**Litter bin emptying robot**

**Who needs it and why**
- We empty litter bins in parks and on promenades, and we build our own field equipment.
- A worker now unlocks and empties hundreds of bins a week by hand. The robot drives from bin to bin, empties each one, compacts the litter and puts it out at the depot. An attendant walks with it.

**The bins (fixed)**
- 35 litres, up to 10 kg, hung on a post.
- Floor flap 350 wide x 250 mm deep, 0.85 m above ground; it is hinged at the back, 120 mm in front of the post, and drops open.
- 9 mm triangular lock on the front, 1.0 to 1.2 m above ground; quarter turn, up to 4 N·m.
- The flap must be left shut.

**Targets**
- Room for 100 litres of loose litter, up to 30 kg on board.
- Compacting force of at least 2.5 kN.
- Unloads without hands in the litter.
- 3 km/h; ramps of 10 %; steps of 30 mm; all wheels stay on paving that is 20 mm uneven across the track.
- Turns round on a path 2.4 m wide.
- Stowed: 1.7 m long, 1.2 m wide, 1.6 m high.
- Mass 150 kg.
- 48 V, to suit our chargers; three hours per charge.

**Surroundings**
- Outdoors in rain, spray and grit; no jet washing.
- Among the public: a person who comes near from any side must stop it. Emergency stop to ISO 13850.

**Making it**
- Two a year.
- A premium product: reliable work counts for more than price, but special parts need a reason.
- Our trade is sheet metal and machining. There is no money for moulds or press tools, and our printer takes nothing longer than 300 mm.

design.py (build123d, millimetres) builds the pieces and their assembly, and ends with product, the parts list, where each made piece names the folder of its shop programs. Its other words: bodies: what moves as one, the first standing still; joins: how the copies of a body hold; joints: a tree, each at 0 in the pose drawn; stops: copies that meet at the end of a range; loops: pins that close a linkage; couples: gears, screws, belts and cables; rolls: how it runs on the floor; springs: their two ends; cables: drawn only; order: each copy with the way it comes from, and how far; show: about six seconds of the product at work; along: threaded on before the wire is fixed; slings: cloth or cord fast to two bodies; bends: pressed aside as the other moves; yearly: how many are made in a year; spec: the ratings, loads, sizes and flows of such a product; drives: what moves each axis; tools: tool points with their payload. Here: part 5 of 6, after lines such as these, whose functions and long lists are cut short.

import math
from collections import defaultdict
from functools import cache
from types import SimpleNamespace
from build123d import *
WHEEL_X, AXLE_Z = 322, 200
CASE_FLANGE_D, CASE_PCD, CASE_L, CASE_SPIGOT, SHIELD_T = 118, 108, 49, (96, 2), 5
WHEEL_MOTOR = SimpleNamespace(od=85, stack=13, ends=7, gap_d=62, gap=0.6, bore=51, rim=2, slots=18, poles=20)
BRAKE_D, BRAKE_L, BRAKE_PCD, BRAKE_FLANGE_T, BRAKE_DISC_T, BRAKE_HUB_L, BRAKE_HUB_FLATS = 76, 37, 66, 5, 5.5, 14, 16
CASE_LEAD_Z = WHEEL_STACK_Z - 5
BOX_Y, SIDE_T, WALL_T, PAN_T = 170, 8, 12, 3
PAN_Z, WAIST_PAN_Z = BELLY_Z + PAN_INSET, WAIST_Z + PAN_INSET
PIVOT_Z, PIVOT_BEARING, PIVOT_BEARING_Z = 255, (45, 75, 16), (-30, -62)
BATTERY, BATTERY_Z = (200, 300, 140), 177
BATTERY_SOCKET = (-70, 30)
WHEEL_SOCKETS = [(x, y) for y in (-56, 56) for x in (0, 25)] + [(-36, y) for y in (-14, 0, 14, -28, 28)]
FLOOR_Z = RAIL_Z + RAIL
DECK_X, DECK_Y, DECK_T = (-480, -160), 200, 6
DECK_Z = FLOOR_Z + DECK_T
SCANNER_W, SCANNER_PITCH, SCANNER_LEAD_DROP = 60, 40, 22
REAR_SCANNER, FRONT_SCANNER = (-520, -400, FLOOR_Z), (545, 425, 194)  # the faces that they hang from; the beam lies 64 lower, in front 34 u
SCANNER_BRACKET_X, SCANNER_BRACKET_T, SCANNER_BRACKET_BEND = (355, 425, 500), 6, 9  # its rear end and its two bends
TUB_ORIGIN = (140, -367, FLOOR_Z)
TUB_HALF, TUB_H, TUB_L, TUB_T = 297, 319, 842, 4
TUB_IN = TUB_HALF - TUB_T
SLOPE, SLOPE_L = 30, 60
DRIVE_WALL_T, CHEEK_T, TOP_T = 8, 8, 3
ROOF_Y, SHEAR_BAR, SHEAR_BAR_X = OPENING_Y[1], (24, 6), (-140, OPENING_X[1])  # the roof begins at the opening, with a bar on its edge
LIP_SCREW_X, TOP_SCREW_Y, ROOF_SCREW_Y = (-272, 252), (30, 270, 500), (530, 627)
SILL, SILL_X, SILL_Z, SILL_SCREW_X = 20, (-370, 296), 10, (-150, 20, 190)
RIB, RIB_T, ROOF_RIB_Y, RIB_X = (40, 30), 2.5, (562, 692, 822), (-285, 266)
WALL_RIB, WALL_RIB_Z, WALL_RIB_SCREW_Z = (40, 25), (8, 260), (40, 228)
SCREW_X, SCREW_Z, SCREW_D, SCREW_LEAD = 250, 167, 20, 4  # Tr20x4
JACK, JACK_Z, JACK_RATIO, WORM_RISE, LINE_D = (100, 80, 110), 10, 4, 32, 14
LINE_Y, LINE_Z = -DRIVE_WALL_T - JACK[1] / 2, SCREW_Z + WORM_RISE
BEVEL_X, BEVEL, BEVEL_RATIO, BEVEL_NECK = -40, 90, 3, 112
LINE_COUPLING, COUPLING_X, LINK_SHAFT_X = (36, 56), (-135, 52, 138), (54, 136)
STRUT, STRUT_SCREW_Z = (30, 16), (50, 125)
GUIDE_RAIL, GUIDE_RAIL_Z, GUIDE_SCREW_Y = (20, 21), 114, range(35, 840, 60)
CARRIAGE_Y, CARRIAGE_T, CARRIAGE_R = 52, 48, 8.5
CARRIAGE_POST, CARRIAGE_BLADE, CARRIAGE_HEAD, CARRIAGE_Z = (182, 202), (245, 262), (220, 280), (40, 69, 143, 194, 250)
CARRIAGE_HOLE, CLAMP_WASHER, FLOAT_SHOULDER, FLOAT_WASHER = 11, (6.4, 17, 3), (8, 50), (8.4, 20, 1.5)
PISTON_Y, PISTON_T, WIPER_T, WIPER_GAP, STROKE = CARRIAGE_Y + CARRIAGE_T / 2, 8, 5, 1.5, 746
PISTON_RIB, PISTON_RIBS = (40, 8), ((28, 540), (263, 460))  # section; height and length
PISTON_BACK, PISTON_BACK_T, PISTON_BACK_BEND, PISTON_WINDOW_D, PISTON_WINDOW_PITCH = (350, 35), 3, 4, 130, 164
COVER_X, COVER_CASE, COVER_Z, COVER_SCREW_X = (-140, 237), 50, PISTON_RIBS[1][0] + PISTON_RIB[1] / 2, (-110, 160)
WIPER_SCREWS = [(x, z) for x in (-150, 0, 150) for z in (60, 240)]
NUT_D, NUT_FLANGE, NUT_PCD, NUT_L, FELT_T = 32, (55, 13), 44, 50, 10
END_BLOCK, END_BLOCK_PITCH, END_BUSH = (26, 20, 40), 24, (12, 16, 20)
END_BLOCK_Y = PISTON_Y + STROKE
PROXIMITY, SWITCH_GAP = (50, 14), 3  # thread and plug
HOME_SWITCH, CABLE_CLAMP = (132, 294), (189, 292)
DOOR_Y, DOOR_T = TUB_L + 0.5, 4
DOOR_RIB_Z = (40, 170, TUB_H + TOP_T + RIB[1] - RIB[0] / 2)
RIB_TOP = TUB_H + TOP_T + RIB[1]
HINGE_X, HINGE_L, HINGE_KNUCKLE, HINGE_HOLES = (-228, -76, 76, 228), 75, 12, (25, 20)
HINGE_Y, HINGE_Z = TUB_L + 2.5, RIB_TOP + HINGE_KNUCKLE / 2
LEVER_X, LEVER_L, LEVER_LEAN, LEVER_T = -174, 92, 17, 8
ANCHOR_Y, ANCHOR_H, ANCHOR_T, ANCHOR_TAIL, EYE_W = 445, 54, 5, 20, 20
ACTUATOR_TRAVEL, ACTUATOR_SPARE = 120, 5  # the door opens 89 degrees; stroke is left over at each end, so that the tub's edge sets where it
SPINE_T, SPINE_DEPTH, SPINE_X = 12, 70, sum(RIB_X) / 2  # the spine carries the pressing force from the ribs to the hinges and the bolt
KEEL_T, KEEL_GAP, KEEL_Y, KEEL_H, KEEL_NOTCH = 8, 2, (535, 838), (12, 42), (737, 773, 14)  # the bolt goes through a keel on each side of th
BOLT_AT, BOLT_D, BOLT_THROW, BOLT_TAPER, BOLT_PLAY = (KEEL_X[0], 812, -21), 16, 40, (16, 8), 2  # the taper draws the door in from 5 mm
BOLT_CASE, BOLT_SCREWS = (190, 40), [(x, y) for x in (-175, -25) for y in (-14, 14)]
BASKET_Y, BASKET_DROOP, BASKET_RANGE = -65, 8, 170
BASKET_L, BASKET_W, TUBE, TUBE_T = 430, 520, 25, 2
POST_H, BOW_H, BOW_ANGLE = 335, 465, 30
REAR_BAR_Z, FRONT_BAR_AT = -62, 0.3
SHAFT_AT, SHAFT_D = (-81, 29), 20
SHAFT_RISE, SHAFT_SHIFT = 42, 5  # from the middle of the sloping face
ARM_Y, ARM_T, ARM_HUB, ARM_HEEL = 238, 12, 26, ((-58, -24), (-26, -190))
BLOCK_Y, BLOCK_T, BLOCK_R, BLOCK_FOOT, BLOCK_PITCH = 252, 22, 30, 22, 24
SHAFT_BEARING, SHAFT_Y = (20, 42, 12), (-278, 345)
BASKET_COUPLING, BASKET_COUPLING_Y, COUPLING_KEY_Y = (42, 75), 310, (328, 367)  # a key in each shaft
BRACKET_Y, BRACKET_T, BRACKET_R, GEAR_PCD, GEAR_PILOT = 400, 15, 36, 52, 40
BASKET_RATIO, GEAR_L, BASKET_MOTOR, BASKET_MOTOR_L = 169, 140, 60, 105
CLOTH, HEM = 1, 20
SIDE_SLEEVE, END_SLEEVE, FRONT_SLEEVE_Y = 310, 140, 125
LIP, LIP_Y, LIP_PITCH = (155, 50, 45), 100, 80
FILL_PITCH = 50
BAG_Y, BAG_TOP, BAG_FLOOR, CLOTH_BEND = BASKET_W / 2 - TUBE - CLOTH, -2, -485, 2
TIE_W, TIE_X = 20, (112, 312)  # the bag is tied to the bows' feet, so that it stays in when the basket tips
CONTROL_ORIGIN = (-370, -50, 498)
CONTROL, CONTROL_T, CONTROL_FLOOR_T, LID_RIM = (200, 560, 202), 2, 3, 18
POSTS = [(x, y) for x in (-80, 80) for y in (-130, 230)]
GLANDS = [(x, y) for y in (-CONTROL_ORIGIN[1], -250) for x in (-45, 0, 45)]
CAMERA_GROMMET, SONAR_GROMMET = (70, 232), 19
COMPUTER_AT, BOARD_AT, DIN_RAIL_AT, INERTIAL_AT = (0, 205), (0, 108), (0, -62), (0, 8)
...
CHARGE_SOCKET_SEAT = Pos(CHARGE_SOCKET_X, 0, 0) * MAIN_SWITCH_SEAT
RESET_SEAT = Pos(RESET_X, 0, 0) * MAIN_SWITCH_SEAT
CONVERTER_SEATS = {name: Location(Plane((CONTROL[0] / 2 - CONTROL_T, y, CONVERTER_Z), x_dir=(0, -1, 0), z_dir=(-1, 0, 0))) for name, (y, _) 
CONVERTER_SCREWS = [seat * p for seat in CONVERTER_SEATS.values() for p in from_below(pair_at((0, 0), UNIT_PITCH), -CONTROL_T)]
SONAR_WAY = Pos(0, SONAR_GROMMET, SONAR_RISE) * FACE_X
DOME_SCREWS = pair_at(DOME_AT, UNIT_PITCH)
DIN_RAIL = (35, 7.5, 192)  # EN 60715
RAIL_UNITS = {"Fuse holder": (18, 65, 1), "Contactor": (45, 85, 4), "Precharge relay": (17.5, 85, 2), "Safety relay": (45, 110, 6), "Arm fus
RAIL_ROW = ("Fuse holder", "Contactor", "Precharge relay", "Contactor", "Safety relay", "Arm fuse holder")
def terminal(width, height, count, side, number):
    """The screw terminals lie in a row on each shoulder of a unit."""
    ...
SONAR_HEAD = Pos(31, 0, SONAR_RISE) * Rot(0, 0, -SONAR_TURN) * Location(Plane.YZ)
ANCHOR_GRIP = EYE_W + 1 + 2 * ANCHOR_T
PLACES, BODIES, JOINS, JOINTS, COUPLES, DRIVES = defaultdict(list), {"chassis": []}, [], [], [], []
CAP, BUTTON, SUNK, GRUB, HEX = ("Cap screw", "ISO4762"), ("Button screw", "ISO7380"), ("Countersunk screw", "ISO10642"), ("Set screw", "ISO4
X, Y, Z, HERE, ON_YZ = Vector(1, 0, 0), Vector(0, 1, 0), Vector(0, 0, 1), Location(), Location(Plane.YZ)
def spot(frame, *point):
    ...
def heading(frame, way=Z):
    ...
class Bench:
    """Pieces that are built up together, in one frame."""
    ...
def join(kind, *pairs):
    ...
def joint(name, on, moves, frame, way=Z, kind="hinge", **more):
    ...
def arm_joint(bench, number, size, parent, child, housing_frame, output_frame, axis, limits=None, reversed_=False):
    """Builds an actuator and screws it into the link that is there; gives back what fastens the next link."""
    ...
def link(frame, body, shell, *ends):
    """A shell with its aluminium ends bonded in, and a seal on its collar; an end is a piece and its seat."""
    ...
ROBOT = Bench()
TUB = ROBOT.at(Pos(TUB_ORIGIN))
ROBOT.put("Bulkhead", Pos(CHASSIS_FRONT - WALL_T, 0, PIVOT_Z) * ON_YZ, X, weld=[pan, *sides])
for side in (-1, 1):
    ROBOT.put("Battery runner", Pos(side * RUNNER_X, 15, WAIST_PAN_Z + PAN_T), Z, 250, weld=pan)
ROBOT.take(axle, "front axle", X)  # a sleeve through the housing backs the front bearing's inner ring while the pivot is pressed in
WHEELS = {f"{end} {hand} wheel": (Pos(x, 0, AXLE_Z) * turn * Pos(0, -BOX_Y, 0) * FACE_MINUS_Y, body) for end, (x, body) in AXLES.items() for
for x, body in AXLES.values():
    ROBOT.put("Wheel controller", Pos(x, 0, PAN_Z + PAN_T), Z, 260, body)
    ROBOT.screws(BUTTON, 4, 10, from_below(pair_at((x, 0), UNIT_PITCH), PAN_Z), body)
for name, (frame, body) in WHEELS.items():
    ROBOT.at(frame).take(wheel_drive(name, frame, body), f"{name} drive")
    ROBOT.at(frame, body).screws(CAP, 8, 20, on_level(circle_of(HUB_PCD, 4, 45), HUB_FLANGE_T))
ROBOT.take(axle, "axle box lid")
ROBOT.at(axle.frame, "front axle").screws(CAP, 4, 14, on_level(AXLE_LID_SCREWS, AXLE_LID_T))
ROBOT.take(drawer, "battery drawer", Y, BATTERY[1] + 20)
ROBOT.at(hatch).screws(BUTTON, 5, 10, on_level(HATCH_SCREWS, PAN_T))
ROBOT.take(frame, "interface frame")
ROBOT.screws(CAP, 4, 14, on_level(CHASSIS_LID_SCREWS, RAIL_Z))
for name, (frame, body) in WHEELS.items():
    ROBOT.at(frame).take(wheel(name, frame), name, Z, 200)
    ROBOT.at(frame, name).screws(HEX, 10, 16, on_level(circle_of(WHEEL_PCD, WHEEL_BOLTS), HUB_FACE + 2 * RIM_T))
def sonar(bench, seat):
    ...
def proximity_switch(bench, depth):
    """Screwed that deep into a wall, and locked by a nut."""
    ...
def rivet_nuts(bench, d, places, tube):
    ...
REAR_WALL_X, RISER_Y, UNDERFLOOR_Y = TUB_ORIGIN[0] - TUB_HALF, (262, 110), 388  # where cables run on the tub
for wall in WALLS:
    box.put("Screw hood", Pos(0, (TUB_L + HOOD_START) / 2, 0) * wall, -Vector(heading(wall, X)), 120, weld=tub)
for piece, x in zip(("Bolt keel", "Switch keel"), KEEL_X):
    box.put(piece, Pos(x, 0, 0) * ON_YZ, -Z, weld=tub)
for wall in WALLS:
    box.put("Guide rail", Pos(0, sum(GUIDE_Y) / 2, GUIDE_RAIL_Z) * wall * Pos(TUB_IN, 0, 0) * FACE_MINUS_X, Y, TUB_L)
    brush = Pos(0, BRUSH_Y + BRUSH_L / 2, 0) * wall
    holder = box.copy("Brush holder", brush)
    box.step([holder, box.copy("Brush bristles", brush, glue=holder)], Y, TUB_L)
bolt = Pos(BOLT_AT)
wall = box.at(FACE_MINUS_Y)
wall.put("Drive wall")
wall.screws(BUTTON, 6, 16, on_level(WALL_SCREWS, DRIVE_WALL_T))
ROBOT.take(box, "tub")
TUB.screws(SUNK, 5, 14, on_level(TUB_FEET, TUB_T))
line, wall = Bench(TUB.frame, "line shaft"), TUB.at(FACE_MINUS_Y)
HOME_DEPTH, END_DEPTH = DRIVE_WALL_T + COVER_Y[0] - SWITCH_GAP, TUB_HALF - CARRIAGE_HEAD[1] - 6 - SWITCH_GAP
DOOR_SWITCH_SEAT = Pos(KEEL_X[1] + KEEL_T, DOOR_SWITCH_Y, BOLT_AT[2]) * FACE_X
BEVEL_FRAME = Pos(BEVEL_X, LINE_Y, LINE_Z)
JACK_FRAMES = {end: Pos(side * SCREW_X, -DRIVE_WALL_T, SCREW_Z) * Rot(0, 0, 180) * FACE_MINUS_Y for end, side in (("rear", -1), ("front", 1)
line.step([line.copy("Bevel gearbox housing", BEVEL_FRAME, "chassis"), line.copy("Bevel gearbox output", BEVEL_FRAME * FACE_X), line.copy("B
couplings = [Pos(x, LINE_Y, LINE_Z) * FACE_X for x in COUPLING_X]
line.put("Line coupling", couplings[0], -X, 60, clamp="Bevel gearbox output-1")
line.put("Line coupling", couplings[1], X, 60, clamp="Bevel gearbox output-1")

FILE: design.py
line.put("Link shaft", Pos(LINK_SHAFT_X[0], LINE_Y, LINE_Z) * FACE_X, X, 60, clamp="Line coupling-2")
line.put("Line coupling", couplings[2], X, 60, clamp="Link shaft-1")
for (end, frame), way, flip, clamped in zip(JACK_FRAMES.items(), (-X, X), (FACE_DOWN, HERE), ("Line coupling-1", "Line coupling-3")):
    line.step([line.copy("Jack housing", frame, "chassis"), line.copy("Jack vent plug", frame * VENT_SEAT, "chassis"),
               line.copy("Jack worm", frame * WORM_SEAT * flip, clamp=clamped), line.copy("Jack screw", frame, f"{end} screw")], way, 60)
    joint(f"{end} screw", "chassis", f"{end} screw", TUB.frame * frame)
TUB.take(line, "press drive", -Y, TUB_L + 40)
wall.screws(SUNK, 8, 30, from_below(JACK_SCREWS, -CHEEK_T), then=[-Z * TUB_L])
wall.screws(CAP, 6, 20, from_below(BEVEL_SCREWS, 0))
TUB.put("Sill", Pos(0, -DRIVE_WALL_T, SILL_Z) * Rot(0, 0, 180), -Y)
wall.screws(BUTTON, 5, 10, on_level(SILL_SCREWS, DRIVE_WALL_T + SILL_T))
wall.put("Strut", Pos(BEVEL_X, 0, DRIVE_WALL_T))
wall.screws(BUTTON, 5, 25, on_level(STRUT_SCREWS, DRIVE_WALL_T + STRUT[1]))
proximity_switch(wall.at(Pos(*HOME_SWITCH, DRIVE_WALL_T)), HOME_DEPTH)
wall.put("Cable clamp", Pos(*CABLE_CLAMP, DRIVE_WALL_T))
wall.screws(BUTTON, 5, 16, on_level([CABLE_CLAMP], DRIVE_WALL_T + 10))
proximity_switch(TUB.at(END_SWITCH_SEAT), END_DEPTH)
proximity_switch(TUB.at(DOOR_SWITCH_SEAT), KEEL_T)
piston = Bench(TUB.frame * Pos(0, PISTON_Y + PISTON_T, 0) * FACE_MINUS_Y, "piston")
plate = piston.put("Piston")
piston_ribs = [piston.put(piece, Pos(0, z, PISTON_T + PISTON_RIB[0] / 2) * FACE_Y, weld=plate) for piece, z in zip(("Long piston rib", "Short piston rib"), PISTON_RIB_Z)]
piston.put("Piston back", Pos(0, sum(PISTON_RIB_Z) / 2, PISTON_T + PISTON_BACK[1]) * FACE_DOWN, weld=[plate, *piston_ribs])  # fillets all round, from outside
for wall, back in zip(WALLS, (1, -1)):
    carriage = Bench(TUB.frame * Pos(0, CARRIAGE_Y, 0) * wall * FACE_MINUS_Y, "piston")
    head = carriage.put("Piston carriage")
    carriage.put("Running block", Pos(TUB_IN, GUIDE_RAIL_Z, 0) * FACE_MINUS_X * Rot(0, 0, 90), X, 30)
    for way, places in ((-Z, through_blade(CARRIAGE_BLADE[0])[::2]), (Z, through_blade(CARRIAGE_BLADE[0])[1::2])):
        carriage.screws(CAP, 5, 20, places, then=[way * 30])
    nut = carriage.at(Pos(SCREW_X, SCREW_Z, back * CARRIAGE_T / 2) * (FACE_DOWN if back > 0 else HERE))
    nut.put("Jack nut", HERE, -Z, 50)
    nut.screws(CAP, 5, 25, from_below(circle_of(NUT_PCD, 4, 45), -NUT_FLANGE[1]))
    nut.put("Felt ring", Pos(0, 0, CARRIAGE_T - FELT_T - 1), Z, 30, glue=head)
    if back < 0:
        carriage.screws(CAP, 6, 6, [flag_seat(back)])  # the end switch's flag
    piston.take(carriage, head, Z, 100)
POST_BACK, CLAMPED, FLOATING = PISTON_T + CARRIAGE_T, CARRIAGE_SCREWS[:3], CARRIAGE_SCREWS[3:]
for piece, places in (("Clamp washer", on_level(CLAMPED, POST_BACK)), ("Float washer", on_level(FLOATING, POST_BACK)), ("Shoulder screw", on_level(FLOATING, PISTON_T + FLOAT_SHOULDER[1]))):
    piston.step([piston.copy(piece, place) for place in places], Z, 70)
piston.screws(CAP, 6, 60, on_level(CLAMPED, POST_BACK + CLAMP_WASHER[2]))
cover = Bench(TUB.frame, "piston", piston.steps)
case, end_bar = cover.copy("Cover case"), cover.copy("Cover bar", body="chassis")
cover.step([case, cover.copy("Cover band", body="chassis", glue=[case, end_bar]), end_bar], Z, 60)  # the band comes bonded to the roller in its case, and to the bar
cover.screws(BUTTON, 5, 16, [place * Pos(0, 0, PISTON_RIB[1]) for place in COVER_THREADS], then=[-Z * COVER_Z])
piston.put("Wiper", Pos(0, 0, -WIPER_T), -Z)
piston.screws(SUNK, 5, 12, from_below(WIPER_SCREWS, -WIPER_T))

# ---- Basket
basket, h = Bench(BASKET, "basket"), TUBE / 2
rim = [basket.put(piece, Pos(x, y, -h) * Rot(0, 0, turn)) for piece, x, y, turn in (("Side rim tube", h, h - BASKET_W / 2, 0), ("Front rim tube", BASKET_L - h, h - BASKET_W / 2, 90),
                                                                                   ("Side rim tube", BASKET_L - h, BASKET_W / 2 - h, 180), ("Rear rim tube", h, BASKET_W / 2 - h, 270))]
join("weld", *zip(rim, rim[1:] + rim[:1]))
rivet_nuts(basket, 4, [Pos(BASKET_L - h, side * FRONT_SLEEVE_Y) for side in (-1, 1)], rim[1])
rivet_nuts(basket, 4, [Pos(0, y, -h) * FACE_MINUS_X for y in LIP_SCREW_Y] + [Pos(h, side * FILL_PITCH / 2) for side in (-1, 1)], rim[3])
posts, slants = [], []
for side, above in ((-1, rim[0]), (1, rim[2])):
    for half, end in ((Pos(0, side * (BASKET_W / 2 - h), 0), rim[3]), (Pos(BASKET_L, side * (BASKET_W / 2 - h), 0) * Rot(0, 0, 180), rim[1])):
        posts.append(basket.put("Bow post", half * FACE_MINUS_Y * Pos(BOW[0]) * Rot(0, 0, -90), -Z, weld=[above, end]))
        slants.append(basket.put("Bow slant", half * FACE_MINUS_Y * Pos(BOW[1]) * Rot(0, 0, BOW_ANGLE - 90), -Z, weld=posts[-1]))
    basket.put("Bow foot", Pos(BOW[2].X, side * (BASKET_W / 2 - h), BOW[2].Y) * FACE_MINUS_Y, -Z, weld=slants[-2:])
bar = BOW[4] + (BOW[3] - BOW[4]) * FRONT_BAR_AT
basket.put("Crossbar", Pos(bar.X, -CROSSBAR[0] / 2, bar.Y) * Rot(0, BOW_ANGLE, 0) * Rot(0, 0, 90), X, weld=slants[1::2])
basket.put("Crossbar", Pos(h, -CROSSBAR[0] / 2, REAR_BAR_Z - h) * Rot(0, 0, 90), -X, weld=posts[::2])
shaft = basket.at(Pos(SHAFT_AT[0], 0, SHAFT_AT[1]) * FACE_MINUS_Y)
arms = [shaft.put("Basket arm", Pos(0, 0, z), -X, weld=post) for z, post in ((ARM_Y, posts[0]), (-ARM_Y - ARM_T, posts[2]))]
shaft.put("Basket shaft", HERE, Z, 650)
for side, arm in zip((1, -1), arms):
    shaft.put("Dowel 6x50", Pos(0, 0, side * (ARM_Y + ARM_T / 2)) * ARM_PIN * Pos(0, 0, -25), Vector(heading(ARM_PIN)), 60, press=[arm, "Basket shaft-1"])
    shaft.put("Shaft spacer", Pos(0, 0, side * (ARM_Y + ARM_T + 1) - 1), Z * side, 120)
for turn in (Rot(0, 0, 180), HERE):
    seat = TUB.frame * SLOPE_FACE * turn * Pos(0, BLOCK_Y + BLOCK_T, 0) * FACE_MINUS_Y
    bearing = Bench(seat)
    housing = bearing.put("Bearing block")
    outer, inner = bearing.bearing("Shaft bearing", Pos(0, SHAFT_RISE, BLOCK_T - SHAFT_BEARING[2]), "chassis", "basket", Z, 30)
    join("press", (outer, housing))
    join("glue", (inner, "Basket shaft-1"))
    Bench(seat, steps=basket.steps).take(bearing, housing, -Z, 120)
shaft.put("Shaft key", SHAFT_KEY_SEAT, -X, 20)
basket.put("Basket coupling", Pos(SHAFT_AT[0], BASKET_COUPLING_Y + BASKET_COUPLING[1] / 2, SHAFT_AT[1]) * FACE_Y, Y, clamp=["Basket shaft-1", "Basket gearbox output-1"])
for piece in ("Upper cable tie", "Lower cable tie"):
    basket.steps.append({"put": [basket.copy(piece, tie=posts[0])], "in_place": "tied"})
bag = Bench(BASKET, "basket")
cloth = bag.put("Bag")
bag.put("Bag board", Pos(0, 0, BAG_FLOOR + CLOTH), Y, BASKET_W, glue=cloth)
panels = {side: bag.put(piece, HERE, Y * side, 120, sew=cloth) for side, piece in ((-1, "Right bag panel"), (1, "Left bag panel"))}
basket.take(bag, "bag", Z, -BAG_FLOOR)
REAR_TUBE, FRONT_TUBE = Pos(h, 0, -h), Pos(BASKET_L - h, 0, -h) * Rot(0, 0, 180)
for side in (-1, 1):
    beam = Pos(0, side * (BASKET_W / 2 - h), -h) * Rot(0, 0, -90 * side)
    for piece, place, panel in (("Side sleeve", Pos(BASKET_L / 2 + 8, 0, 0) * beam, panels[side]), *(("Bag tie", Pos(x, 0, TUBE - BOW_H) * beam, panels[side]) for x in TIE_X),
                                ("Front sleeve", FRONT_TUBE * Pos(0, side * FRONT_SLEEVE_Y, 0), cloth), ("Rear sleeve", REAR_TUBE * Pos(0, side * LIP_Y, 0), cloth)):
        basket.steps.append({"put": [basket.copy(piece, place, sew=panel)], "in_place": "wound"})  # folded once round the tube, then sewn
    basket.put("Rim buffer", FRONT_TUBE * Pos(0, side * FRONT_SLEEVE_Y, h + CLOTH), Z, 20)
    basket.put("Chute lip", Pos(-CLOTH, side * LIP_Y, -h), Z, 60)
basket.screws(BUTTON, 4, 12, [Pos(-CLOTH - LIP_T, y, -h) * FACE_MINUS_X for y in LIP_SCREW_Y])
fill = basket.at(Pos(h, 0, RIVET_NUT[4][2]) * Rot(0, 0, -90))
fill.put("Fill sensor")
fill.screws(BUTTON, 4, 14, on_level(pair_at((0, 0), FILL_PITCH), 4))
ROBOT.take(basket, "basket", X, 200)
TUB.screws(BUTTON, 6, 16, [p for y in BLOCK_PLACES_Y[:2] for p in slope_screws(y)], then=(-X * 80, Z * 120))
GEAR_FRAME = TUB.frame * SLOPE_FACE * Pos(0, BRACKET_Y + BRACKET_T, SHAFT_RISE) * FACE_Y
gear = Bench(GEAR_FRAME)
gear.step([gear.copy("Basket gearbox"), gear.copy("Basket motor"), gear.copy("Basket gearbox output", Rot(0, 0, BASKET_DROOP + SLOPE - 90), "basket")])
gear.put("Motor bracket", FACE_DOWN * BRACKET_BORE.inverse(), -Z)
gear.screws(CAP, 5, 25, from_below(circle_of(GEAR_PCD, 4), -BRACKET_T))
ROBOT.take(gear, "basket gearmotor", Y, 60)
TUB.screws(BUTTON, 6, 16, slope_screws(BLOCK_PLACES_Y[2]))
joint("basket", "chassis", "basket", SHAFT, -Y, range=[0, BASKET_RANGE])

# ---- Piston, roof and door
TUB.take(piston, "piston", Y, TUB_L + 10)
TUB.screws(SUNK, 4, 14, [place * Pos(0, 0, DRIVE_WALL_T) for place in BAND_THREADS])
for wall in WALLS:
    seat = TUB.frame * Pos(0, END_BLOCK_Y + END_BLOCK[1] / 2, SCREW_Z) * wall * Pos(SCREW_X, END_BLOCK[1] / 2, 0) * FACE_MINUS_Y
    end = Bench(seat)
    housing = end.put("End block")
    end.put("End bush", HERE, Z, 30, press=housing)
    ROBOT.take(end, housing, Y, 60)
TUB.screws(SUNK, 5, 16, END_BLOCK_SCREWS)
RIB_SEAT = Pos(TUB_HALF + WALL_RIB[1] / 2, 0, 0) * Rot(0, 0, 180) * FACE_MINUS_X
corner = Bench(TUB.frame)
corner_rib = corner.put("Wall rib", Pos(0, ROOF_RIB_Y[2], 0) * RIB_SEAT)
corner.put("Corner plate", Pos(0, TUB_L + TUB_T, 0) * FACE_MINUS_Y, Y, weld=corner_rib)
TUB.take(corner, "corner rib", Y, 160)
stay = Bench(TUB.frame * Pos(0, ROOF_RIB_Y[1], 0) * RIB_SEAT)
rivet_nuts(stay, 5, [LEG_NUT], stay.put("Motor wall rib"))
TUB.take(stay, "motor rib", X, 30)
for y in ROOF_RIB_Y[1:]:
    TUB.put("Wall rib", Pos(0, y, 0) * WALLS[1] * RIB_SEAT, -X, 30)
TUB.screws(BUTTON, 4, 6, on_walls(ROOF_RIB_Y[1:], WALL_RIB_SCREW_Z, 2))
ROBOT.at(stay.frame).screws(BUTTON, 5, 16, [LEG_NUT * Pos(0, 0, LEG_T)])
TUB.put("Top plate", Pos(0, 0, TUB_H))
roof = Bench(TUB.frame * Pos(0, 0, TUB_H))
plate = roof.put("Roof")
first_rib, middle_rib, hinge_rib = (roof.put(piece, Pos(0, y, TOP_T + RIB[1] / 2), weld=plate) for piece, y in zip(("First roof rib", "Roof rib", "Roof hinge rib"), ROOF_RIB_Y))
for x in LIP_SCREW_X:
    roof.put("Roof tie", Pos(x, TIE_Y, TOP_T + TUBE / 2) * Rot(0, 0, 90), weld=[plate, middle_rib, hinge_rib])
roof.put("Shear bar", Pos(sum(SHEAR_BAR_X) / 2, ROOF_RIB_Y[0] - (RIB[0] + SHEAR_BAR[0]) / 2, TOP_T), weld=[plate, first_rib])
for x in (-ANCHOR_GRIP / 2, ANCHOR_GRIP / 2 - ANCHOR_T):
    roof.put("Actuator anchor", Pos(LEVER_X + x, ANCHOR_Y, TOP_T) * ON_YZ, weld=[plate, first_rib])
rivet_nuts(roof, 5, [Pos(x, HINGE_Y - HINGE_HOLES[1], RIB_TOP - TUB_H) for x in HINGE_SCREW_X], hinge_rib)
ROBOT.take(roof, "roof")
TUB.screws(BUTTON, 4, 8, on_level(TOP_SCREWS + ROOF_SCREWS, TUB_H + TOP_T))
TUB.screws(BUTTON, 4, 10, on_level(TOP_EDGE_SCREWS, TUB_H + TOP_T))
TUB.screws(BUTTON, 4, 10, on_level(TIE_SCREWS, TUB_H + TOP_T + TUBE_T), then=[Z * TUBE])
door, rib_y = Bench(TUB.frame, "door"), DOOR_Y + DOOR_T + RIB[1] / 2
plate = door.put("Door", Pos(0, DOOR_Y + DOOR_T, 0) * FACE_MINUS_Y)

hinge_rib = door.put("Door hinge rib", Pos(0, rib_y, DOOR_RIB_Z[2]), Y, weld=plate)
door.put("Door lever", Pos(LEVER_X - LEVER_T / 2, 0, 0) * ON_YZ, weld=hinge_rib)
spine = door.put("Door spine", Pos(SPINE_X - SPINE_T / 2, *BOLT_AT[1:]) * ON_YZ, Y, weld=[plate, hinge_rib])
for x in (RIB_X[0], SPINE_X + SPINE_T / 2):
    for z in DOOR_RIB_Z[:2]:
        door.put("Door rib", Pos(x, rib_y, z) * FACE_Y, Y, weld=[plate, spine])
rivet_nuts(door, 5, [Pos(x, HINGE_Y + HINGE_HOLES[1], RIB_TOP) for x in HINGE_SCREW_X], hinge_rib)
ROBOT.steps.append({"group": "door", "steps": door.steps})
ROBOT.step(["@door"], Y, 150, aside={"Door bolt-1": [-BOLT_THROW, 0, 0]})
for x in HINGE_X:
    TUB.step([TUB.copy("Fixed hinge leaf", Pos(x, HINGE_Y, HINGE_Z)), TUB.copy("Moving hinge leaf", Pos(x, HINGE_Y, HINGE_Z), "door")], Z, 30)
for side, body in ((-1, "chassis"), (1, "door")):
    TUB.screws(BUTTON, 5, 16, [Pos(x, HINGE_Y + side * HINGE_HOLES[1], RIB_TOP + 3) for x in HINGE_SCREW_X], body)
ACTUATOR = TUB.frame * Pos(LEVER_X, *ANCHOR_PIN) * Rot(math.degrees(math.atan2(LEVER_PIN[1] - ANCHOR_PIN[1], LEVER_PIN[0] - ANCHOR_PIN[0])) - 90, 0, 0) * Rot(0, 0, 90)
actuator = ROBOT.at(ACTUATOR)
actuator.step([actuator.copy("Door actuator housing", body="door actuator"), actuator.copy("Door actuator rod", body="door rod")], -X, 60)
for piece, z, grip, body in (("Anchor pin", 0, ANCHOR_GRIP, "chassis"), ("Lever pin", ACTUATOR_L, EYE_W, "door rod")):
    eye = actuator.at(Pos(0, 0, z) * FACE_Y, body)
    pin = eye.put(piece, Pos(0, 0, -grip / 2), -Z, grip + 10)
    eye.put("E-clip", Pos(0, 0, grip / 2 + 0.2), -X, 20, snap=pin)
for seat in SONAR_SEATS:
    sonar(TUB, seat)
SCANNER_HUNG, outrigger = Rot(0, 0, 90) * FACE_DOWN, Bench()
bracket = outrigger.put("Scanner bracket")
outrigger.put("Laser scanner", Pos(FRONT_SCANNER) * SCANNER_HUNG, -Z)
outrigger.screws(BUTTON, 4, 12, on_level(FRONT_SCANNER_SCREWS, FRONT_SCANNER[2] + SCANNER_BRACKET_T))
WEB_TOP, WEB_FOOT = Vector(SCANNER_BRACKET_X[1], FRONT_SCANNER[1], FLOOR_Z - SCANNER_BRACKET_T), Vector(SCANNER_BRACKET_X[2], *FRONT_SCANNER[1:])
WEB_BACK = Location(Plane((WEB_TOP + WEB_FOOT) / 2, x_dir=WEB_FOOT - WEB_TOP, z_dir=Y.cross(WEB_FOOT - WEB_TOP)))
outrigger.at(WEB_BACK).put("Cable clip", HERE, Z, 20, glue=bracket)
ROBOT.take(outrigger, "front scanner", Y, 160)
ROBOT.screws(BUTTON, 5, 10, from_below(SCANNER_BRACKET_SCREWS, FLOOR_Z - SCANNER_BRACKET_T))
joint("press", "chassis", "piston", TUB.frame * Pos(0, PISTON_Y, SCREW_Z), Y, "slide", range=[0, STROKE])
joint("line shaft", "chassis", "line shaft", TUB.frame * BEVEL_FRAME, X)
joint("press rotor", "chassis", "press rotor", TUB.frame * BEVEL_FRAME)
joint("door bolt", "chassis", "door bolt", TUB.frame * bolt, -X, "slide", range=[0, BOLT_THROW])
joint("door", "chassis", "door", TUB.frame * Pos(0, HINGE_Y, HINGE_Z), X)
joint("door actuator", "chassis", "door actuator", ACTUATOR, Y)
joint("door rod", "door actuator", "door rod", ACTUATOR, -Z, "slide", range=[0, ACTUATOR_TRAVEL], after={"door bolt": BOLT_THROW})
COUPLES += [{"follows": "rear screw", "drive": "press", "ratio": -360 / SCREW_LEAD, "between": ["Jack screw-1", "Jack nut-2"], "unit": True},
            {"follows": "front screw", "drive": "press", "ratio": -360 / SCREW_LEAD, "between": ["Jack screw-2", "Jack nut-1"], "unit": True},
            {"follows": "line shaft", "drive": "front screw", "ratio": JACK_RATIO, "between": ["Jack worm-2", "Jack screw-2"], "unit": True},
            {"follows": "press rotor", "drive": "line shaft", "ratio": BEVEL_RATIO, "between": ["Bevel gearbox input-1", "Bevel gearbox output-1"], "unit": True}]
# The press drive's current limit, not its motor, sets the peak; the screws hold the piston without a brake.
# The basket swings over in one move, at 1690 rpm of its motor, so that its edge is over the opening before the litter has slid up to it.
# It may pass 140 degrees only with the arm swung clear.
DRIVES += [{"joint": "press", "by": ["Press motor case-1", "Press motor rotor-1"], "rated": 2800, "peak": 5600, "speed": 15, "brake": False},
           {"joint": "basket", "by": ["Basket motor-1", "Basket gearbox output-1"], "rated": 75, "peak": 125, "speed": 60, "brake": True},
           {"joint": "door rod", "by": ["Door actuator housing-1", "Door actuator rod-1"], "rated": 500, "peak": 500, "speed": 8, "brake": False},
           {"joint": "door bolt", "by": ["Door bolt case-1", "Door bolt-1"], "rated": 1500, "peak": 1500, "speed": 5, "brake": False}]

# ---- Deck and control box
deck = Bench(Pos(0, 0, FLOOR_Z))
plate = deck.put("Deck")
tube = deck.put("Pedestal tube", Pos(*ARM_AT, DECK_T), weld=plate)
deck.put("Pedestal plate", Pos(*ARM_AT, DECK_T + PEDESTAL_H - PEDESTAL_PLATE[1]), weld=tube)
for place in on_level(POST_PLACES, DECK_T):
    deck.put("Box post", place)
deck.screws(BUTTON, 6, 16, from_below(POST_PLACES, 0))
deck.put("Laser scanner", Pos(*REAR_SCANNER[:2]) * SCANNER_HUNG, -Z)
deck.screws(BUTTON, 4, 12, on_level(REAR_SCANNER_SCREWS, DECK_T))
ROBOT.take(deck, "deck", Z, 120)
ROBOT.screws(BUTTON, 8, 16, on_level(DECK_SCREWS, DECK_Z))
CONTROL_FRAME = Pos(CONTROL_ORIGIN)
control = Bench(CONTROL_FRAME)
floor = control.put("Box floor")
walls = [control.put(piece, turn, weld=floor) for piece, turn in zip(("Front box wall", "Rear box wall"), WALLS)]
join("weld", walls)
for wall, turn, places in zip(walls, WALLS, (LID_SCREWS, LID_SCREWS + REAR_SONAR_SCREWS)):
    for place in places:
        control.at(turn * place * Pos(0, 0, -CONTROL_T) * FACE_DOWN).put("Clinch nut M4", HERE, Z, 20, press=wall)
for place in from_below(DIN_SCREWS, 0):
    control.at(place).put("Clinch nut M4", HERE, Z, 20, press=floor)
inside = control.at(Pos(0, 0, CONTROL_FLOOR_T))
for place in from_below(GLANDS, 0):
    control.put("Gland", place, -Z, 30)
for place in on_level(GLANDS, 0):
    inside.put("Gland nut", place, Z, 20)
for piece, at in (("Computer", COMPUTER_AT), ("Inertial unit", INERTIAL_AT), *(("Servo drive", at) for at in SERVO_DRIVES_AT)):
    inside.put(piece, Pos(*at), Z, 220)
control.screws(BUTTON, 4, 10, from_below(FLOOR_UNITS, 0))
rail = inside.put("Mounting rail", Pos(*DIN_RAIL_AT), Z, 220)
inside.screws(BUTTON, 4, 6, on_level(DIN_SCREWS, 1))
RAIL_UNIT_X, x = {}, 1.5 - DIN_RAIL[2] / 2
for piece in RAIL_ROW:
    width = RAIL_UNITS[piece][0]
    RAIL_UNIT_X[inside.put(piece, Pos(x + width / 2, DIN_RAIL_AT[1]), Z, 220, snap=rail)] = x + width / 2
    x += width + 1.5
for place in on_level(BOARD_POSTS, 0):
    inside.put("Standoff", place, Z, 20)
inside.put("Controller board", Pos(*BOARD_AT, STANDOFF_H), Z, 220)
inside.screws(BUTTON, 3, 6, on_level(BOARD_POSTS, STANDOFF_H + 1.6))
for piece, seat in CONVERTER_SEATS.items():
    control.put(piece, seat, Z, 160)
control.screws(BUTTON, 4, 10, CONVERTER_SCREWS)
rear = control.at(WALLS[1])
for piece, seat in (("Main switch", MAIN_SWITCH_SEAT), ("Charging socket", CHARGE_SOCKET_SEAT), ("Reset button", RESET_SEAT)):
    rear.at(seat).put(piece, HERE, Z, 60)
    rear.at(seat).put(f"{piece} nut", Pos(0, 0, -CONTROL_T - 5), -Z, 50)
for seat in REAR_SONAR_SEATS:
    rear.at(seat * SONAR_WAY).put("Grommet", HERE, Z, 20)
    sonar(rear, seat)
ROBOT.take(control, "control box", Z, 150)
ROBOT.at(CONTROL_FRAME).screws(BUTTON, 6, 12, on_level(POSTS, CONTROL_FLOOR_T))
lid = Bench(CONTROL_FRAME)
cover = lid.put("Box lid")
lid.put("Lid gasket", Pos(0, 0, CONTROL[2] - CONTROL_T), -Z, 30, glue=cover)
over = lid.at(Pos(0, 0, CONTROL[2]))
over.step([over.copy("Stop button body", Pos(*STOP_AT)), over.copy("Stop button head", Pos(*STOP_AT))], Z, 40)
over.put("Stop button nut", Pos(*STOP_AT, -CONTROL_T - 4), -Z, 40)
for at in AERIALS_AT:
    over.put("Aerial", Pos(*at), Z, 20)
    over.put("Nut M6", Pos(*at, -CONTROL_T - 5.2), -Z, 20)
over.put("Camera grommet", Pos(*CAMERA_GROMMET), Z, 20)
over.put("Satellite antenna", Pos(*DOME_AT))
over.screws(BUTTON, 4, 8, from_below(DOME_SCREWS, -CONTROL_T))
ROBOT.take(lid, "box lid", Z, 60)
ROBOT.at(CONTROL_FRAME).screws(CAP, 4, 6, [wall * p for wall in WALLS for p in LID_SCREWS])

# ---- Arm, from the base out
BASE = Pos(*ARM_AT, DECK_Z + PEDESTAL_H)
SHOULDER = BASE * Pos(0, 0, BASE_H) * Rot(0, 0, POSE[0])
UPPER_ARM = SHOULDER * Pos(0, -SHOULDER_OFFSET, SHOULDER_L) * Rot(0, POSE[1], 0)
HALVES = (UPPER_ARM * Rot(0, 0, 180), UPPER_ARM * Pos(0, 0, UPPER_ARM_L) * FACE_DOWN)
FOREARM = UPPER_ARM * Pos(0, 0, UPPER_ARM_L) * Rot(0, POSE[2], 0)
WRIST = FOREARM * Pos(0, FOREARM_OFFSET, FOREARM_L) * Rot(0, 0, POSE[3])
HAND = WRIST * Pos(0, -WRIST_OFFSET, WRIST_L) * Rot(0, POSE[4], 0) * Rot(0, 0, 180)
TOOL = HAND * Pos(0, -WRIST_OFFSET, WRIST_L) * Rot(0, 0, POSE[5])
arm = Bench(steps=link(BASE, "chassis", "Arm base", ("Large joint ring", BASE_SEAT)).steps)
arm.at(BASE * BASE_PLUG_SEAT).put("Base plug", HERE, Z, 20)
arm.steps.append({"put": [arm.copy("Base plug nut", BASE * BASE_PLUG_SEAT * Pos(0, 0, -10))], "path": [[0, 12, 0], [0, 0, -BASE_PLUG_Z - 20]]})
fasten = arm_joint(arm, 1, LARGE, "chassis", "shoulder", BASE * BASE_SEAT, SHOULDER * FACE_DOWN, -Z)
arm.at(SHOULDER).take(link(SHOULDER, "shoulder", "Shoulder shell", ("Large output collar", FACE_DOWN), ("Large joint ring", SHOULDER_SEAT)), "shoulder", Z, 30)
fasten()
fasten = arm_joint(arm, 2, LARGE, "shoulder", "upper arm", SHOULDER * SHOULDER_SEAT, HALVES[0] * CROSS_OUTPUT, Z, [-SHOULDER_RANGE - POSE[1], SHOULDER_RANGE - POSE[1]])
upper, far = (link(half, "upper arm", "Upper arm half", ("Large output collar", CROSS_OUTPUT)) for half in HALVES)
upper.put("Upper arm splice", Pos(0, UPPER_ARM_ROWS[-1][3], UPPER_ARM_L / 2) * FACE_X, Z, 170, glue=["Upper arm half-1", "Upper arm half-2"])
upper.take(far, "far half", Z, 170)
arm.at(UPPER_ARM).take(upper, "upper arm", -Y, 30)
fasten()
fasten = arm_joint(arm, 3, LARGE, "upper arm", "forearm", FOREARM * ELBOW_SEAT, HALVES[1] * CROSS_OUTPUT, Z, [-ELBOW_RANGE - POSE[2], ELBOW_RANGE - POSE[2]], True)
arm.at(FOREARM).take(link(FOREARM, "forearm", "Forearm shell", ("Large joint ring", ELBOW_SEAT), ("Small joint ring", FOREARM_SEAT)), "forearm", Y, 75)
fasten()
fasten = arm_joint(arm, 4, SMALL, "forearm", "wrist", FOREARM * FOREARM_SEAT, WRIST * FACE_DOWN, -Z)
arm.at(WRIST).take(link(WRIST, "wrist", "Wrist shell", ("Small output collar", FACE_DOWN), ("Small joint ring", WRIST_SEAT)), "wrist", Z, 30)
fasten()
fasten = arm_joint(arm, 5, SMALL, "wrist", "hand", WRIST * WRIST_SEAT, HAND * CROSS_OUTPUT, Z, [-WRIST_RANGE - POSE[4], WRIST_RANGE - POSE[4]])
arm.at(HAND).take(link(HAND, "hand", "Hand shell", ("Small output collar", CROSS_OUTPUT), ("Small joint ring", HAND_SEAT)), "hand", Y, 30)
fasten()
fasten = arm_joint(arm, 6, SMALL, "hand", "tool", HAND * HAND_SEAT, TOOL * FACE_DOWN, -Z)
tool = link(TOOL, "tool", "Tool hub", ("Small output collar", FACE_DOWN))
guide = tool.put("Key guide", Pos(0, 0, GUIDE_Z[0]), Z, 20)
tool.screws(CAP, 4, 12, from_below(circle_of(GUIDE_PCD, 3), GUIDE_Z[0] - GUIDE_SEAT_T))
tool.put("Key spring", Pos(0, 0, GUIDE_Z[0] + GUIDE_FLOOR), Z, 70)
tool.put("Key", Pos(0, 0, KEY_Z[0]), Z, 40, "key")
tool.put("Dowel 6x30", Pos(0, 0, KEY_PIN_Z) * FACE_X * Pos(0, 0, -15), X, 40, press=guide)
tool.step([tool.copy("Depth camera case", CAMERA_SEAT), tool.copy("Depth camera window", CAMERA_SEAT)], Z, 20)
tool.screws(CAP, 3, 8, [CAMERA_SEAT * p for p in from_below(pair_at((0, 0), CAMERA_PITCH), -5)])
arm.at(TOOL).take(tool, "key tool", Z, 30)
fasten()
joint("key", "tool", "key", TOOL * Pos(0, 0, KEY_Z[0]), -Z, "slide", range=[0, KEY_TRAVEL])
ROBOT.take(arm, "arm", Z, 100)
for side in (-1, 1):
    foot, holes = ROBOT.at(BASE), pair_at((0, side * PEDESTAL_PITCH / 2), PEDESTAL_PITCH)
    foot.steps.append({"put": [foot.copy("Large washer", place) for place in on_level(holes, BASE_FLANGE_T)], "path": [[0, 0, 10], [0, side * 70, 0], [0, 0, 130]]})
    foot.screws(CAP, 6, 20, on_level(holes, BASE_FLANGE_T + WASHER_T), then=(Y * side * 70, Z * 130))


# ======== Cables where they run inside

CABLES, BLACK, SLATE = [], "black rubber", "#56687a plastic"


def cable(d, *stretches, finish=BLACK, bend=None):
    """A cable through corner points, rounded at each; a stretch is a body, a frame and points in that frame."""
    bodies, points = zip(*[(body, (frame * Pos(*point)).position) for body, frame, *row in stretches for point in row])
    legs = [b - a for a, b in zip(points, points[1:])]
    tangents = [0, *(math.tan(math.radians(a.get_angle(b)) / 2) for a, b in zip(legs, legs[1:])), 0]
    marks = [(bodies[0], points[0], legs[0])]
    for k in range(1, len(legs)):
        trim = tangents[k] * min(bend or 5 * d, legs[k - 1].length / (tangents[k - 1] + tangents[k]), legs[k].length / (tangents[k] + tangents[k + 1]))
        marks += [(bodies[k], points[k] - legs[k - 1].normalized() * trim, legs[k - 1]), (bodies[k], points[k] + legs[k].normalized() * trim, legs[k])]
    marks.append((bodies[-1], points[-1], legs[-1]))
    kept = [mark for mark, after in zip(marks, marks[1:]) if (after[1] - mark[1]).length > 0.5] + marks[-1:]
    CABLES.append({"d": d, "finish": finish, "through": [[body, [round(v, 2) for v in point], [round(v, 4) for v in way.normalized()]] for body, point, way in kept]})


def fixed(*points):
    return "chassis", HERE, *points


def in_box(*points):
    return "chassis", CONTROL_FRAME, *points


def on_rail(copy, side, number):
    x, y, z = terminal(*RAIL_UNITS[copy.rpartition("-")[0]], side, number)
    return RAIL_UNIT_X[copy] + x, DIN_RAIL_AT[1] + y, CONTROL_FLOOR_T + z


def on_converter(volts, number):
    return spot(CONVERTER_SEATS[f"Converter {volts} V"], CONVERTER_SOCKETS[number], CONVERTER_SECTION[0] / 2 + SOCKET_H, CONVERTER_SECTION[1] / 2)


def on_unit(at, size, socket):
    return at[0] + socket[0], at[1] + socket[1], CONTROL_FLOOR_T + size[2] + SOCKET_H


def on_computer(number):
    return on_unit(COMPUTER_AT, COMPUTER, COMPUTER_SOCKETS[number])


def on_servo(drive, number):
    return on_unit(SERVO_DRIVES_AT[drive], SERVO_DRIVE, SERVO_SOCKETS[number])


def on_board(plug):
    return BOARD_AT[0] + BOARD_PLUGS[plug][0], BOARD_AT[1] + BOARD_PLUGS[plug][1], CONTROL_FLOOR_T + STANDOFF_H + 1.6


def on_controller(x, number):
    return x + WHEEL_SOCKETS[number][0], WHEEL_SOCKETS[number][1], PAN_Z + PAN_T + WHEEL_CONTROLLER[2] + SOCKET_H


def bridge(start, end, level, *over):
    """Up from one terminal to a level, across, and down to another."""
    return [start, *((*point[:2], level) for point in (start, *over, end)), end]


def leave(start, level, gland, seat, down_to, *over):
    """From a terminal out through its own hole in a gland, to a height above the ground."""
    return in_box(*bridge(start, (GLANDS[gland][0] + seat[0], GLANDS[gland][1] + seat[1], down_to - CONTROL_ORIGIN[2]), level, *over))


def sonar_end(seat):
    return "chassis", seat * SONAR_HEAD, (0, 0, -17), (0, 0, -2.6)


# ---- Inside the control box
SWITCH_BACK = CONTROL[1] / 2 - 45
FUSE, FIRST_CONTACTOR, PRECHARGE, SECOND_CONTACTOR, SAFETY, ARM_FUSE = RAIL_UNIT_X
cable(8, in_box((-5, SWITCH_BACK, MAIN_SWITCH_Z), (-5, 170, MAIN_SWITCH_Z), *bridge((-84, 110, 0), on_rail(FUSE, 1, 0), MAIN_SWITCH_Z)[1:]), finish="red plastic")
cable(4, in_box((-CHARGE_SOCKET_X, CONTROL[1] / 2 - 22, MAIN_SWITCH_Z), (-CHARGE_SOCKET_X, SWITCH_BACK + 6, MAIN_SWITCH_Z), (11, SWITCH_BACK + 6, MAIN_SWITCH_Z)), finish="red plastic")
for d, start, end, level, *over in (
        (6, on_rail(FUSE, -1, 0), on_rail(FIRST_CONTACTOR, -1, 2), 100),
        (4, on_rail(FIRST_CONTACTOR, 1, 0), on_converter(12, 2), 186, (-65, 50)),
        (6, on_rail(FIRST_CONTACTOR, -1, 3), on_rail(SECOND_CONTACTOR, -1, 1), 104),
        (3, on_rail(FIRST_CONTACTOR, 1, 2), on_rail(PRECHARGE, 1, 0), 86),
        (3, on_rail(PRECHARGE, -1, 0), on_rail(SECOND_CONTACTOR, -1, 0), 86),
        (6, on_rail(SECOND_CONTACTOR, 1, 3), on_converter(24, 2), 180),
        (6, on_rail(SECOND_CONTACTOR, 1, 0), on_servo(0, 0), 150),
        (6, on_servo(0, 1), on_servo(1, 4), 138),
        (3, on_rail(SAFETY, -1, 1), on_rail(FIRST_CONTACTOR, -1, 0), 122),
        (3, on_rail(SAFETY, -1, 0), on_rail(SECOND_CONTACTOR, -1, 2), 112),
        (3, on_rail(SAFETY, 1, 0), on_rail(PRECHARGE, 1, 1), 112),
        (3, on_converter(12, 1), on_rail(SAFETY, 1, 5), 192),
        (4, on_converter(12, 0), on_computer(11), 172),
        (5, on_converter(24, 0), on_board("supply"), 176),
        (4, on_converter(24, 1), on_rail(ARM_FUSE, -1, 0), 172),
        (4, on_rail(SAFETY, 1, 4), on_board("guard"), 146),
        (3, on_rail(SAFETY, -1, 3), on_servo(0, 6), 126),
        (3, on_servo(0, 5), on_servo(1, 5), 122),
        (4, on_computer(6), on_servo(0, 4), 150),
        (4, on_servo(0, 3), on_servo(1, 3), 128),
        (4, on_board("USB"), on_computer(9), 88),
        (3, on_unit(INERTIAL_AT, INERTIAL, (25, 0)), on_computer(7), 92)):
    cable(d, in_box(*bridge(start, end, level, *over)))
LID_Z = CONTROL[2]
cable(4, in_box(*bridge(on_rail(SAFETY, 1, 1), (*STOP_AT, LID_Z - 28), 140)))
cable(3, in_box(*bridge(on_rail(SAFETY, 1, 2), (-RESET_X, 190, 0), MAIN_SWITCH_Z)[:3], (-RESET_X, CONTROL[1] / 2 - 30, MAIN_SWITCH_Z)))
for number, at, top, level, *over in ((0, AERIALS_AT[0], -10, 168), (1, AERIALS_AT[1], -10, 172), (10, AERIALS_AT[2], -10, 150), (8, DOME_AT, 0, 176)):
    cable(2.5, in_box(*bridge(on_computer(number), (*at, LID_Z + top), level, *over)))
for seat, plug, level in zip(REAR_SONAR_SEATS, ("first rear sonar", "second rear sonar"), (REAR_SONAR_Z + SONAR_RISE, 136)):
    seat = CONTROL_FRAME * WALLS[1] * seat
    way_in = spot(CONTROL_FRAME.inverse() * seat * SONAR_WAY, 0, 0, -20)
    cable(3, in_box(*bridge(on_board(plug), way_in, level)[:3 + (level > way_in[2] + 1)]), ("chassis", seat * SONAR_WAY, (0, 0, 12)), ("chassis", seat * SONAR_HEAD, (0, 0, -2.6)))

# ---- Trunk, battery and wheels
INTO_CHASSIS, OVER_BATTERY = 300, BATTERY_Z + BATTERY[2] + 25
SOCKET_Y, SOCKET_Z = BOX_Y - BATTERY[1] - 10, BATTERY_MID + BATTERY_SOCKET[1]
cable(9, in_box((5, SWITCH_BACK, MAIN_SWITCH_Z), (5, 170, MAIN_SWITCH_Z)), in_box(*leave((42, 110, 0), MAIN_SWITCH_Z, 2, (-3, 0), INTO_CHASSIS)[3:]),
      fixed((-290, 80, 285), (-170, 60, 285), (-220, SOCKET_Y, SOCKET_Z), (BATTERY_SOCKET[0] - 24, SOCKET_Y, SOCKET_Z)), finish="red plastic")
rear, front = on_controller(-WHEEL_X, 4), on_controller(WHEEL_X, 4)
cable(8, leave(on_rail(SECOND_CONTACTOR, 1, 1), 140, 1, (-4.3, -1.5), 290), fixed((*rear[:2], 220), rear))
cable(8, leave(on_rail(SECOND_CONTACTOR, 1, 2), 152, 1, (4.3, -1.5), 325), fixed((-150, -4, OVER_BATTERY), (128, -4, OVER_BATTERY), (128, -4, PIVOT_Z)), ("front axle", HERE, (front[0], -4, PIVOT_Z), (*front[:2], 185), front))
rear, front = on_controller(-WHEEL_X, 5), on_controller(WHEEL_X, 5)
cable(4, leave(on_servo(1, 2), 145, 2, (5, 4), 280), fixed((*rear[:2], 210), rear))
rear = on_controller(-WHEEL_X, 6)
cable(4, fixed(rear, (*rear[:2], 300), (-150, 7, OVER_BATTERY), (128, 7, OVER_BATTERY), (128, 7, PIVOT_Z)), ("front axle", HERE, (front[0] - 12, 7, PIVOT_Z), (*front[:2], 190), front))
rear, front = on_controller(-WHEEL_X, 7), on_controller(WHEEL_X, 7)  # safe torque off goes on from the servo drives to both wheel controllers
cable(3, leave(on_servo(1, 6), 156, 2, (0, 6.8), 262), fixed((*rear[:2], 205), rear))
rear, bore = on_controller(-WHEEL_X, 8), PIVOT_Z + 9
cable(3, fixed(rear, (*rear[:2], 290), (-150, 14, OVER_BATTERY + 10), (142, 0, OVER_BATTERY + 10), (142, 0, bore)), ("front axle", HERE, (270, 0, bore), (*front[:2], 215), front))
for d, start, level, side in ((4, on_computer(4), 166, 1), (3, on_rail(SAFETY, -1, 2), 132, -1)):  # each scanner has a cable to the computer, and one to its own inputs of the safety relay
    x, y, z = REAR_SCANNER[0] - 8 * side, REAR_SCANNER[1] + SCANNER_W / 2, REAR_SCANNER[2] - SCANNER_LEAD_DROP
    cable(d, leave(start, level, 3, (0, 6.5 * side), z + 12), fixed((x, y + 55 + 8 * side, z), (x, y, z)))
for (frame, body), number in zip(WHEELS.values(), (0, 2, 0, 2)):
    x, lead = frame.position.X, spot(frame, 0, WHEEL_MOTOR.od / 2 - WHEEL_MOTOR.rim, CASE_LEAD_Z)
    cable(6, (body, HERE, *bridge(on_controller(x, number), lead, 285)), finish="orange plastic")
    brake = on_controller(x, number + 1)
    cable(3, (body, HERE, brake, (*brake[:2], AXLE_Z), (brake[0], spot(frame, 0, 0, -CASE_L - BRAKE_L)[1], AXLE_Z)))

# ---- To the left side: along the deck, then up the rear wall or under the floor
ROOF_Z = FLOOR_Z + RIB_TOP
SEATS, LEFT_X, BOLT_LEAD_Y = circle_of(12.4, 8), CONTROL_ORIGIN[0] + GLANDS[0][0], TUB_ORIGIN[1] + BOLT_AT[1]

cable(7, leave(on_servo(0, 2), 162, 0, (0, 0), 440), fixed((LEFT_X, RISER_Y[0], 440), (REAR_WALL_X - 10, RISER_Y[0], 440), (REAR_WALL_X - 10, RISER_Y[0], ROOF_Z + 6), (-60, 345, ROOF_Z + 4), (330, 420, ROOF_Z + 4), (396, 440, ROOF_Z + 24)),
      ("chassis", GEAR_FRAME, (-BASKET_MOTOR / 2 - 75, 0, GEAR_L + 10), (-BASKET_MOTOR / 2 - 8, 0, GEAR_L + 20)))
cable(4, leave(on_board("actuator"), 50, 0, SEATS[0], 448), fixed((-375, RISER_Y[1], 448), (REAR_WALL_X - 6, RISER_Y[1], 448), (REAR_WALL_X - 6, RISER_Y[1], 755), (-110, 60, 752), (-70, 50, 790)),
      ("door actuator", ACTUATOR, (-25, 50, 34), (-25, 20, 34)))
cable(4, leave(on_board("end"), 56, 0, SEATS[4], 447), fixed((LEFT_X - 8, 340, 447), (-300, 418, 540)), ("chassis", TUB.frame * END_SWITCH_SEAT, (0, 0, sum(PROXIMITY) + 25 - END_DEPTH), (0, 0, sum(PROXIMITY) - END_DEPTH)))
cable(3, leave(on_board("position"), 44, 1, (0, 6), 454), fixed((-360, RISER_Y[1] + 7, 454), (REAR_WALL_X - 6, RISER_Y[1] + 7, 454), (REAR_WALL_X - 6, RISER_Y[1] + 7, 759), (-110, 66, 756), (-73, 56, 790)),
      ("door actuator", ACTUATOR, (-32, 50, 34), (-32, 20, 34)))


def to_front_scanner(y, side):
    """On under the floor, and down the back of the bracket."""
    x, across, z = FRONT_SCANNER[0] - SCANNER_W / 2, FRONT_SCANNER[1] + 5 * side, FRONT_SCANNER[2] - SCANNER_LEAD_DROP
    return fixed((345, y, 410), (385, across, 398), *(spot(Pos(0, 5 * side, 0) * WEB_BACK, along, 0, 6) for along in (-100, 30)), (x - 45, across, z), (x, across, z))


for d, start, level, seat, height, y, *end in (
        (4, on_computer(3), 88, 5, 441, UNDERFLOOR_Y + 11, to_front_scanner(UNDERFLOOR_Y + 11, 1)),
        (3, on_rail(SAFETY, 1, 3), 125, 6, 438, UNDERFLOOR_Y - 3, to_front_scanner(UNDERFLOOR_Y - 3, -1)),
        (4, on_board("bolt"), 62, 1, 450, BOLT_LEAD_Y + 8, ("chassis", TUB.frame * Pos(BOLT_AT), (-BOLT_CASE[0] - 30, 8, 0), (-BOLT_CASE[0], 8, 0))),
        (3, on_board("bolt switches"), 74, 7, 444, BOLT_LEAD_Y - 8, ("chassis", TUB.frame * Pos(BOLT_AT), (-BOLT_CASE[0] - 30, -8, 0), (-BOLT_CASE[0], -8, 0))),
        (4, on_board("door"), 80, 2, 454, UNDERFLOOR_Y + 4, fixed((245, UNDERFLOOR_Y + 4, 410)), ("chassis", TUB.frame * DOOR_SWITCH_SEAT, (0, 0, 100), (0, 0, sum(PROXIMITY) - KEEL_T))),
        (3, on_board("left sonar"), 68, 3, 452, UNDERFLOOR_Y - 10, fixed((448, UNDERFLOOR_Y - 10, 410), (452, 374, 470)), sonar_end(TUB.frame * SONAR_SEATS[1]))):
    cable(d, leave(start, level, 0, SEATS[seat], height), fixed((LEFT_X + SEATS[seat][0], y - 90, height), (-260, y, 428), (-190, y, 410)), *end)


# ---- To the right side: the loom hangs in a loop under the box and rises behind the rear jack
def loom(k):
    return fixed((-372 + 9 * k, -408 + 4 * k, 418 + 5 * k), (-368 + 11 * k, -412 + 5 * k, 540 - 6 * k), (-240 + 4 * k, -404 + 4 * k, 655 - 3 * k))


PRESS_MOTOR_FRAME = TUB.frame * BEVEL_FRAME * Pos(0, 0, BEVEL_NECK)
WALL_Y = TUB_ORIGIN[1] - DRIVE_WALL_T
CLAMP = TUB.frame * FACE_MINUS_Y * Pos(*CABLE_CLAMP, DRIVE_WALL_T + 4)
cable(9, leave(on_servo(1, 1), 172, 4, (0, 0), 423), loom(1), fixed((-90, -420, 700), (-30, -470, 640), (50, -478, 612)), ("chassis", PRESS_MOTOR_FRAME * PLUG_SEATS[0], (0, -170, 20), (0, -85, 20)), finish=SLATE, bend=60)
cable(6, leave(on_servo(1, 0), 136, 3, (4, 0), 418), loom(0), fixed((-120, -402, 690), (-50, -440, 665)), ("chassis", PRESS_MOTOR_FRAME * PLUG_SEATS[1], (0, -150, 20), (0, -85, 20)), finish=SLATE, bend=60)
cable(4, leave(on_board("home"), 158, 5, (-4, 3), 428), loom(2), fixed((-130, -392, 680), (10, WALL_Y - 3, 690), (160, WALL_Y - 3, 690), (200, -430, 670), (272, -450, 690)),
      ("chassis", TUB.frame * FACE_MINUS_Y * Pos(*HOME_SWITCH, DRIVE_WALL_T - HOME_DEPTH + sum(PROXIMITY)), (0, 0, 29), (0, 0, 0)), finish=SLATE, bend=50)
cable(3, leave(on_board("right sonar"), 163, 5, (4, 3), 433), loom(3), fixed((-130, -386, 690), (20, WALL_Y - 3, 700), (170, WALL_Y - 3, 700), (230, WALL_Y - 4, 694)), ("chassis", CLAMP, (40, -16, 0)),
      fixed((444, WALL_Y - 5, 672), (456, -374, 610), (452, -357, 540)), sonar_end(TUB.frame * SONAR_SEATS[0]), finish=SLATE, bend=50)
cable(4, leave(on_board("fill"), 168, 5, (0, -4), 438), loom(4), fixed((-130, -381, 700), (20, WALL_Y - 3, 710), (170, WALL_Y - 3, 710), (250, WALL_Y - 4, 731), (285, WALL_Y - 4, 731)), ("chassis", CLAMP, (-20, 12, 0), (40, 12, 0)),
      fixed((440, WALL_Y - 8, 690), (500, -372, 680), (505, -345, 765)), ("basket", BASKET, (-25, -225, 42), (8, -195, 8), (12, -60, 8), (12, -18, 12)), finish=SLATE, bend=50)
cable(4, ("basket", BASKET, (406, -226, -30), (407, -228, -112), (407, -128, -116), (406.5, -108, -47)), finish="#7a1208 plastic", bend=50)

# ---- Arm: supply and data to the first joint, then from each slip ring to the next
BOARD_TOP, ROW = CAN_TOP + DRIVE_SOCKET[1], DRIVE_SOCKET[0]
PLUG = BASE * BASE_PLUG_SEAT
cable(6, leave(on_rail(ARM_FUSE, 1, 0), 184, 3, (-4, 0), 414), fixed((-400, -420, 414), (-380, -420, 560), (-292, -352, 610), (-312, -352, 740), (-250, -310, 840), (-218, -200, 850)),
      ("chassis", PLUG, (0, 100, 17), (0, 36, 17)), finish=SLATE, bend=90)
cable(3, ("chassis", PLUG, (0, 0, -13)), ("chassis", BASE * BASE_SEAT, (3, ROW, BASE_H - BASE_PLUG_Z), (3, ROW, BOARD_TOP)))
cable(3, leave(on_computer(5), 108, 2, (5, -4), FLOOR_Z - 20), fixed((*ARM_AT, FLOOR_Z - 20), (*ARM_AT, DECK_Z + PEDESTAL_H)), ("chassis", BASE * BASE_SEAT, (-4, ROW, 80), (-4, ROW, BOARD_TOP)))
cable(3, leave(on_rail(SAFETY, -1, 4), 136, 2, (0, -6.8), FLOOR_Z - 26), fixed((ARM_AT[0] + 5, ARM_AT[1], FLOOR_Z - 26), (ARM_AT[0] + 5, ARM_AT[1], DECK_Z + PEDESTAL_H)),
      ("chassis", BASE * BASE_SEAT, (3, ROW - 1, 80), (0, ROW, BOARD_TOP)))
SIDE_ON, OUT = BOARD_TOP - 1.1, -OUTPUT_BACK
CORE_D, CORES = 1.9, ((-1, "red plastic"), (1, BLACK))
for u, colour in CORES:
    cable(CORE_D, ("shoulder", SHOULDER, (u, 0, OUT), (u, 0, 36), (u, SIDE_ON - SHOULDER_OFFSET, 72), (u, SIDE_ON - SHOULDER_OFFSET, SHOULDER_L - ROW - 3)), finish=colour, bend=20)
    cable(CORE_D, *(("upper arm", half, *[(-way * u, OUT, 0), (-way * u, OUT + 8.5, 0)][::way]) for half, way in zip(HALVES, (1, -1))), finish=colour)
    cable(CORE_D, ("forearm", FOREARM, (u, SIDE_ON, ROW + 3), (u, SIDE_ON, 55), (u, FOREARM_OFFSET - ROW, 125), (u, FOREARM_OFFSET - ROW, FOREARM_L - BOARD_TOP)), finish=colour, bend=40)
    cable(CORE_D, ("wrist", WRIST, (u, 0, OUT), (u, 0, 32), (u, SIDE_ON - WRIST_OFFSET, 70), (u, SIDE_ON - WRIST_OFFSET, WRIST_L - ROW - 3)), finish=colour, bend=20)
    cable(CORE_D, ("hand", HAND, (u, OUT, 0), (u, OUT + 8, 0), (u, OUT + 8, 38), (u, 8, WRIST_L - SIDE_ON), (u, ROW + 3 - WRIST_OFFSET, WRIST_L - SIDE_ON)), finish=colour)
for body, seat, size, side in (("chassis", BASE * BASE_SEAT, LARGE, -1), ("shoulder", SHOULDER * SHOULDER_SEAT, LARGE, -1), ("forearm", FOREARM * ELBOW_SEAT, LARGE, -1),
                               ("forearm", FOREARM * FOREARM_SEAT, SMALL, -1), ("wrist", WRIST * WRIST_SEAT, SMALL, -1), ("hand", HAND * HAND_SEAT, SMALL, 1)):
    for u, colour in CORES:
        cable(CORE_D, (body, seat, (u, side * SLIP_RING_D / 2, SLIP_RING_Z[0] + 2), (u, side * ROW, BOARD_TOP)), finish=colour)
    cable(3, (body, seat * lead_way(size), (0, 0, BOARD_TOP - 1), (0, 0, STACK_Z + size.motor.stack + size.motor.ends)), finish="orange plastic")
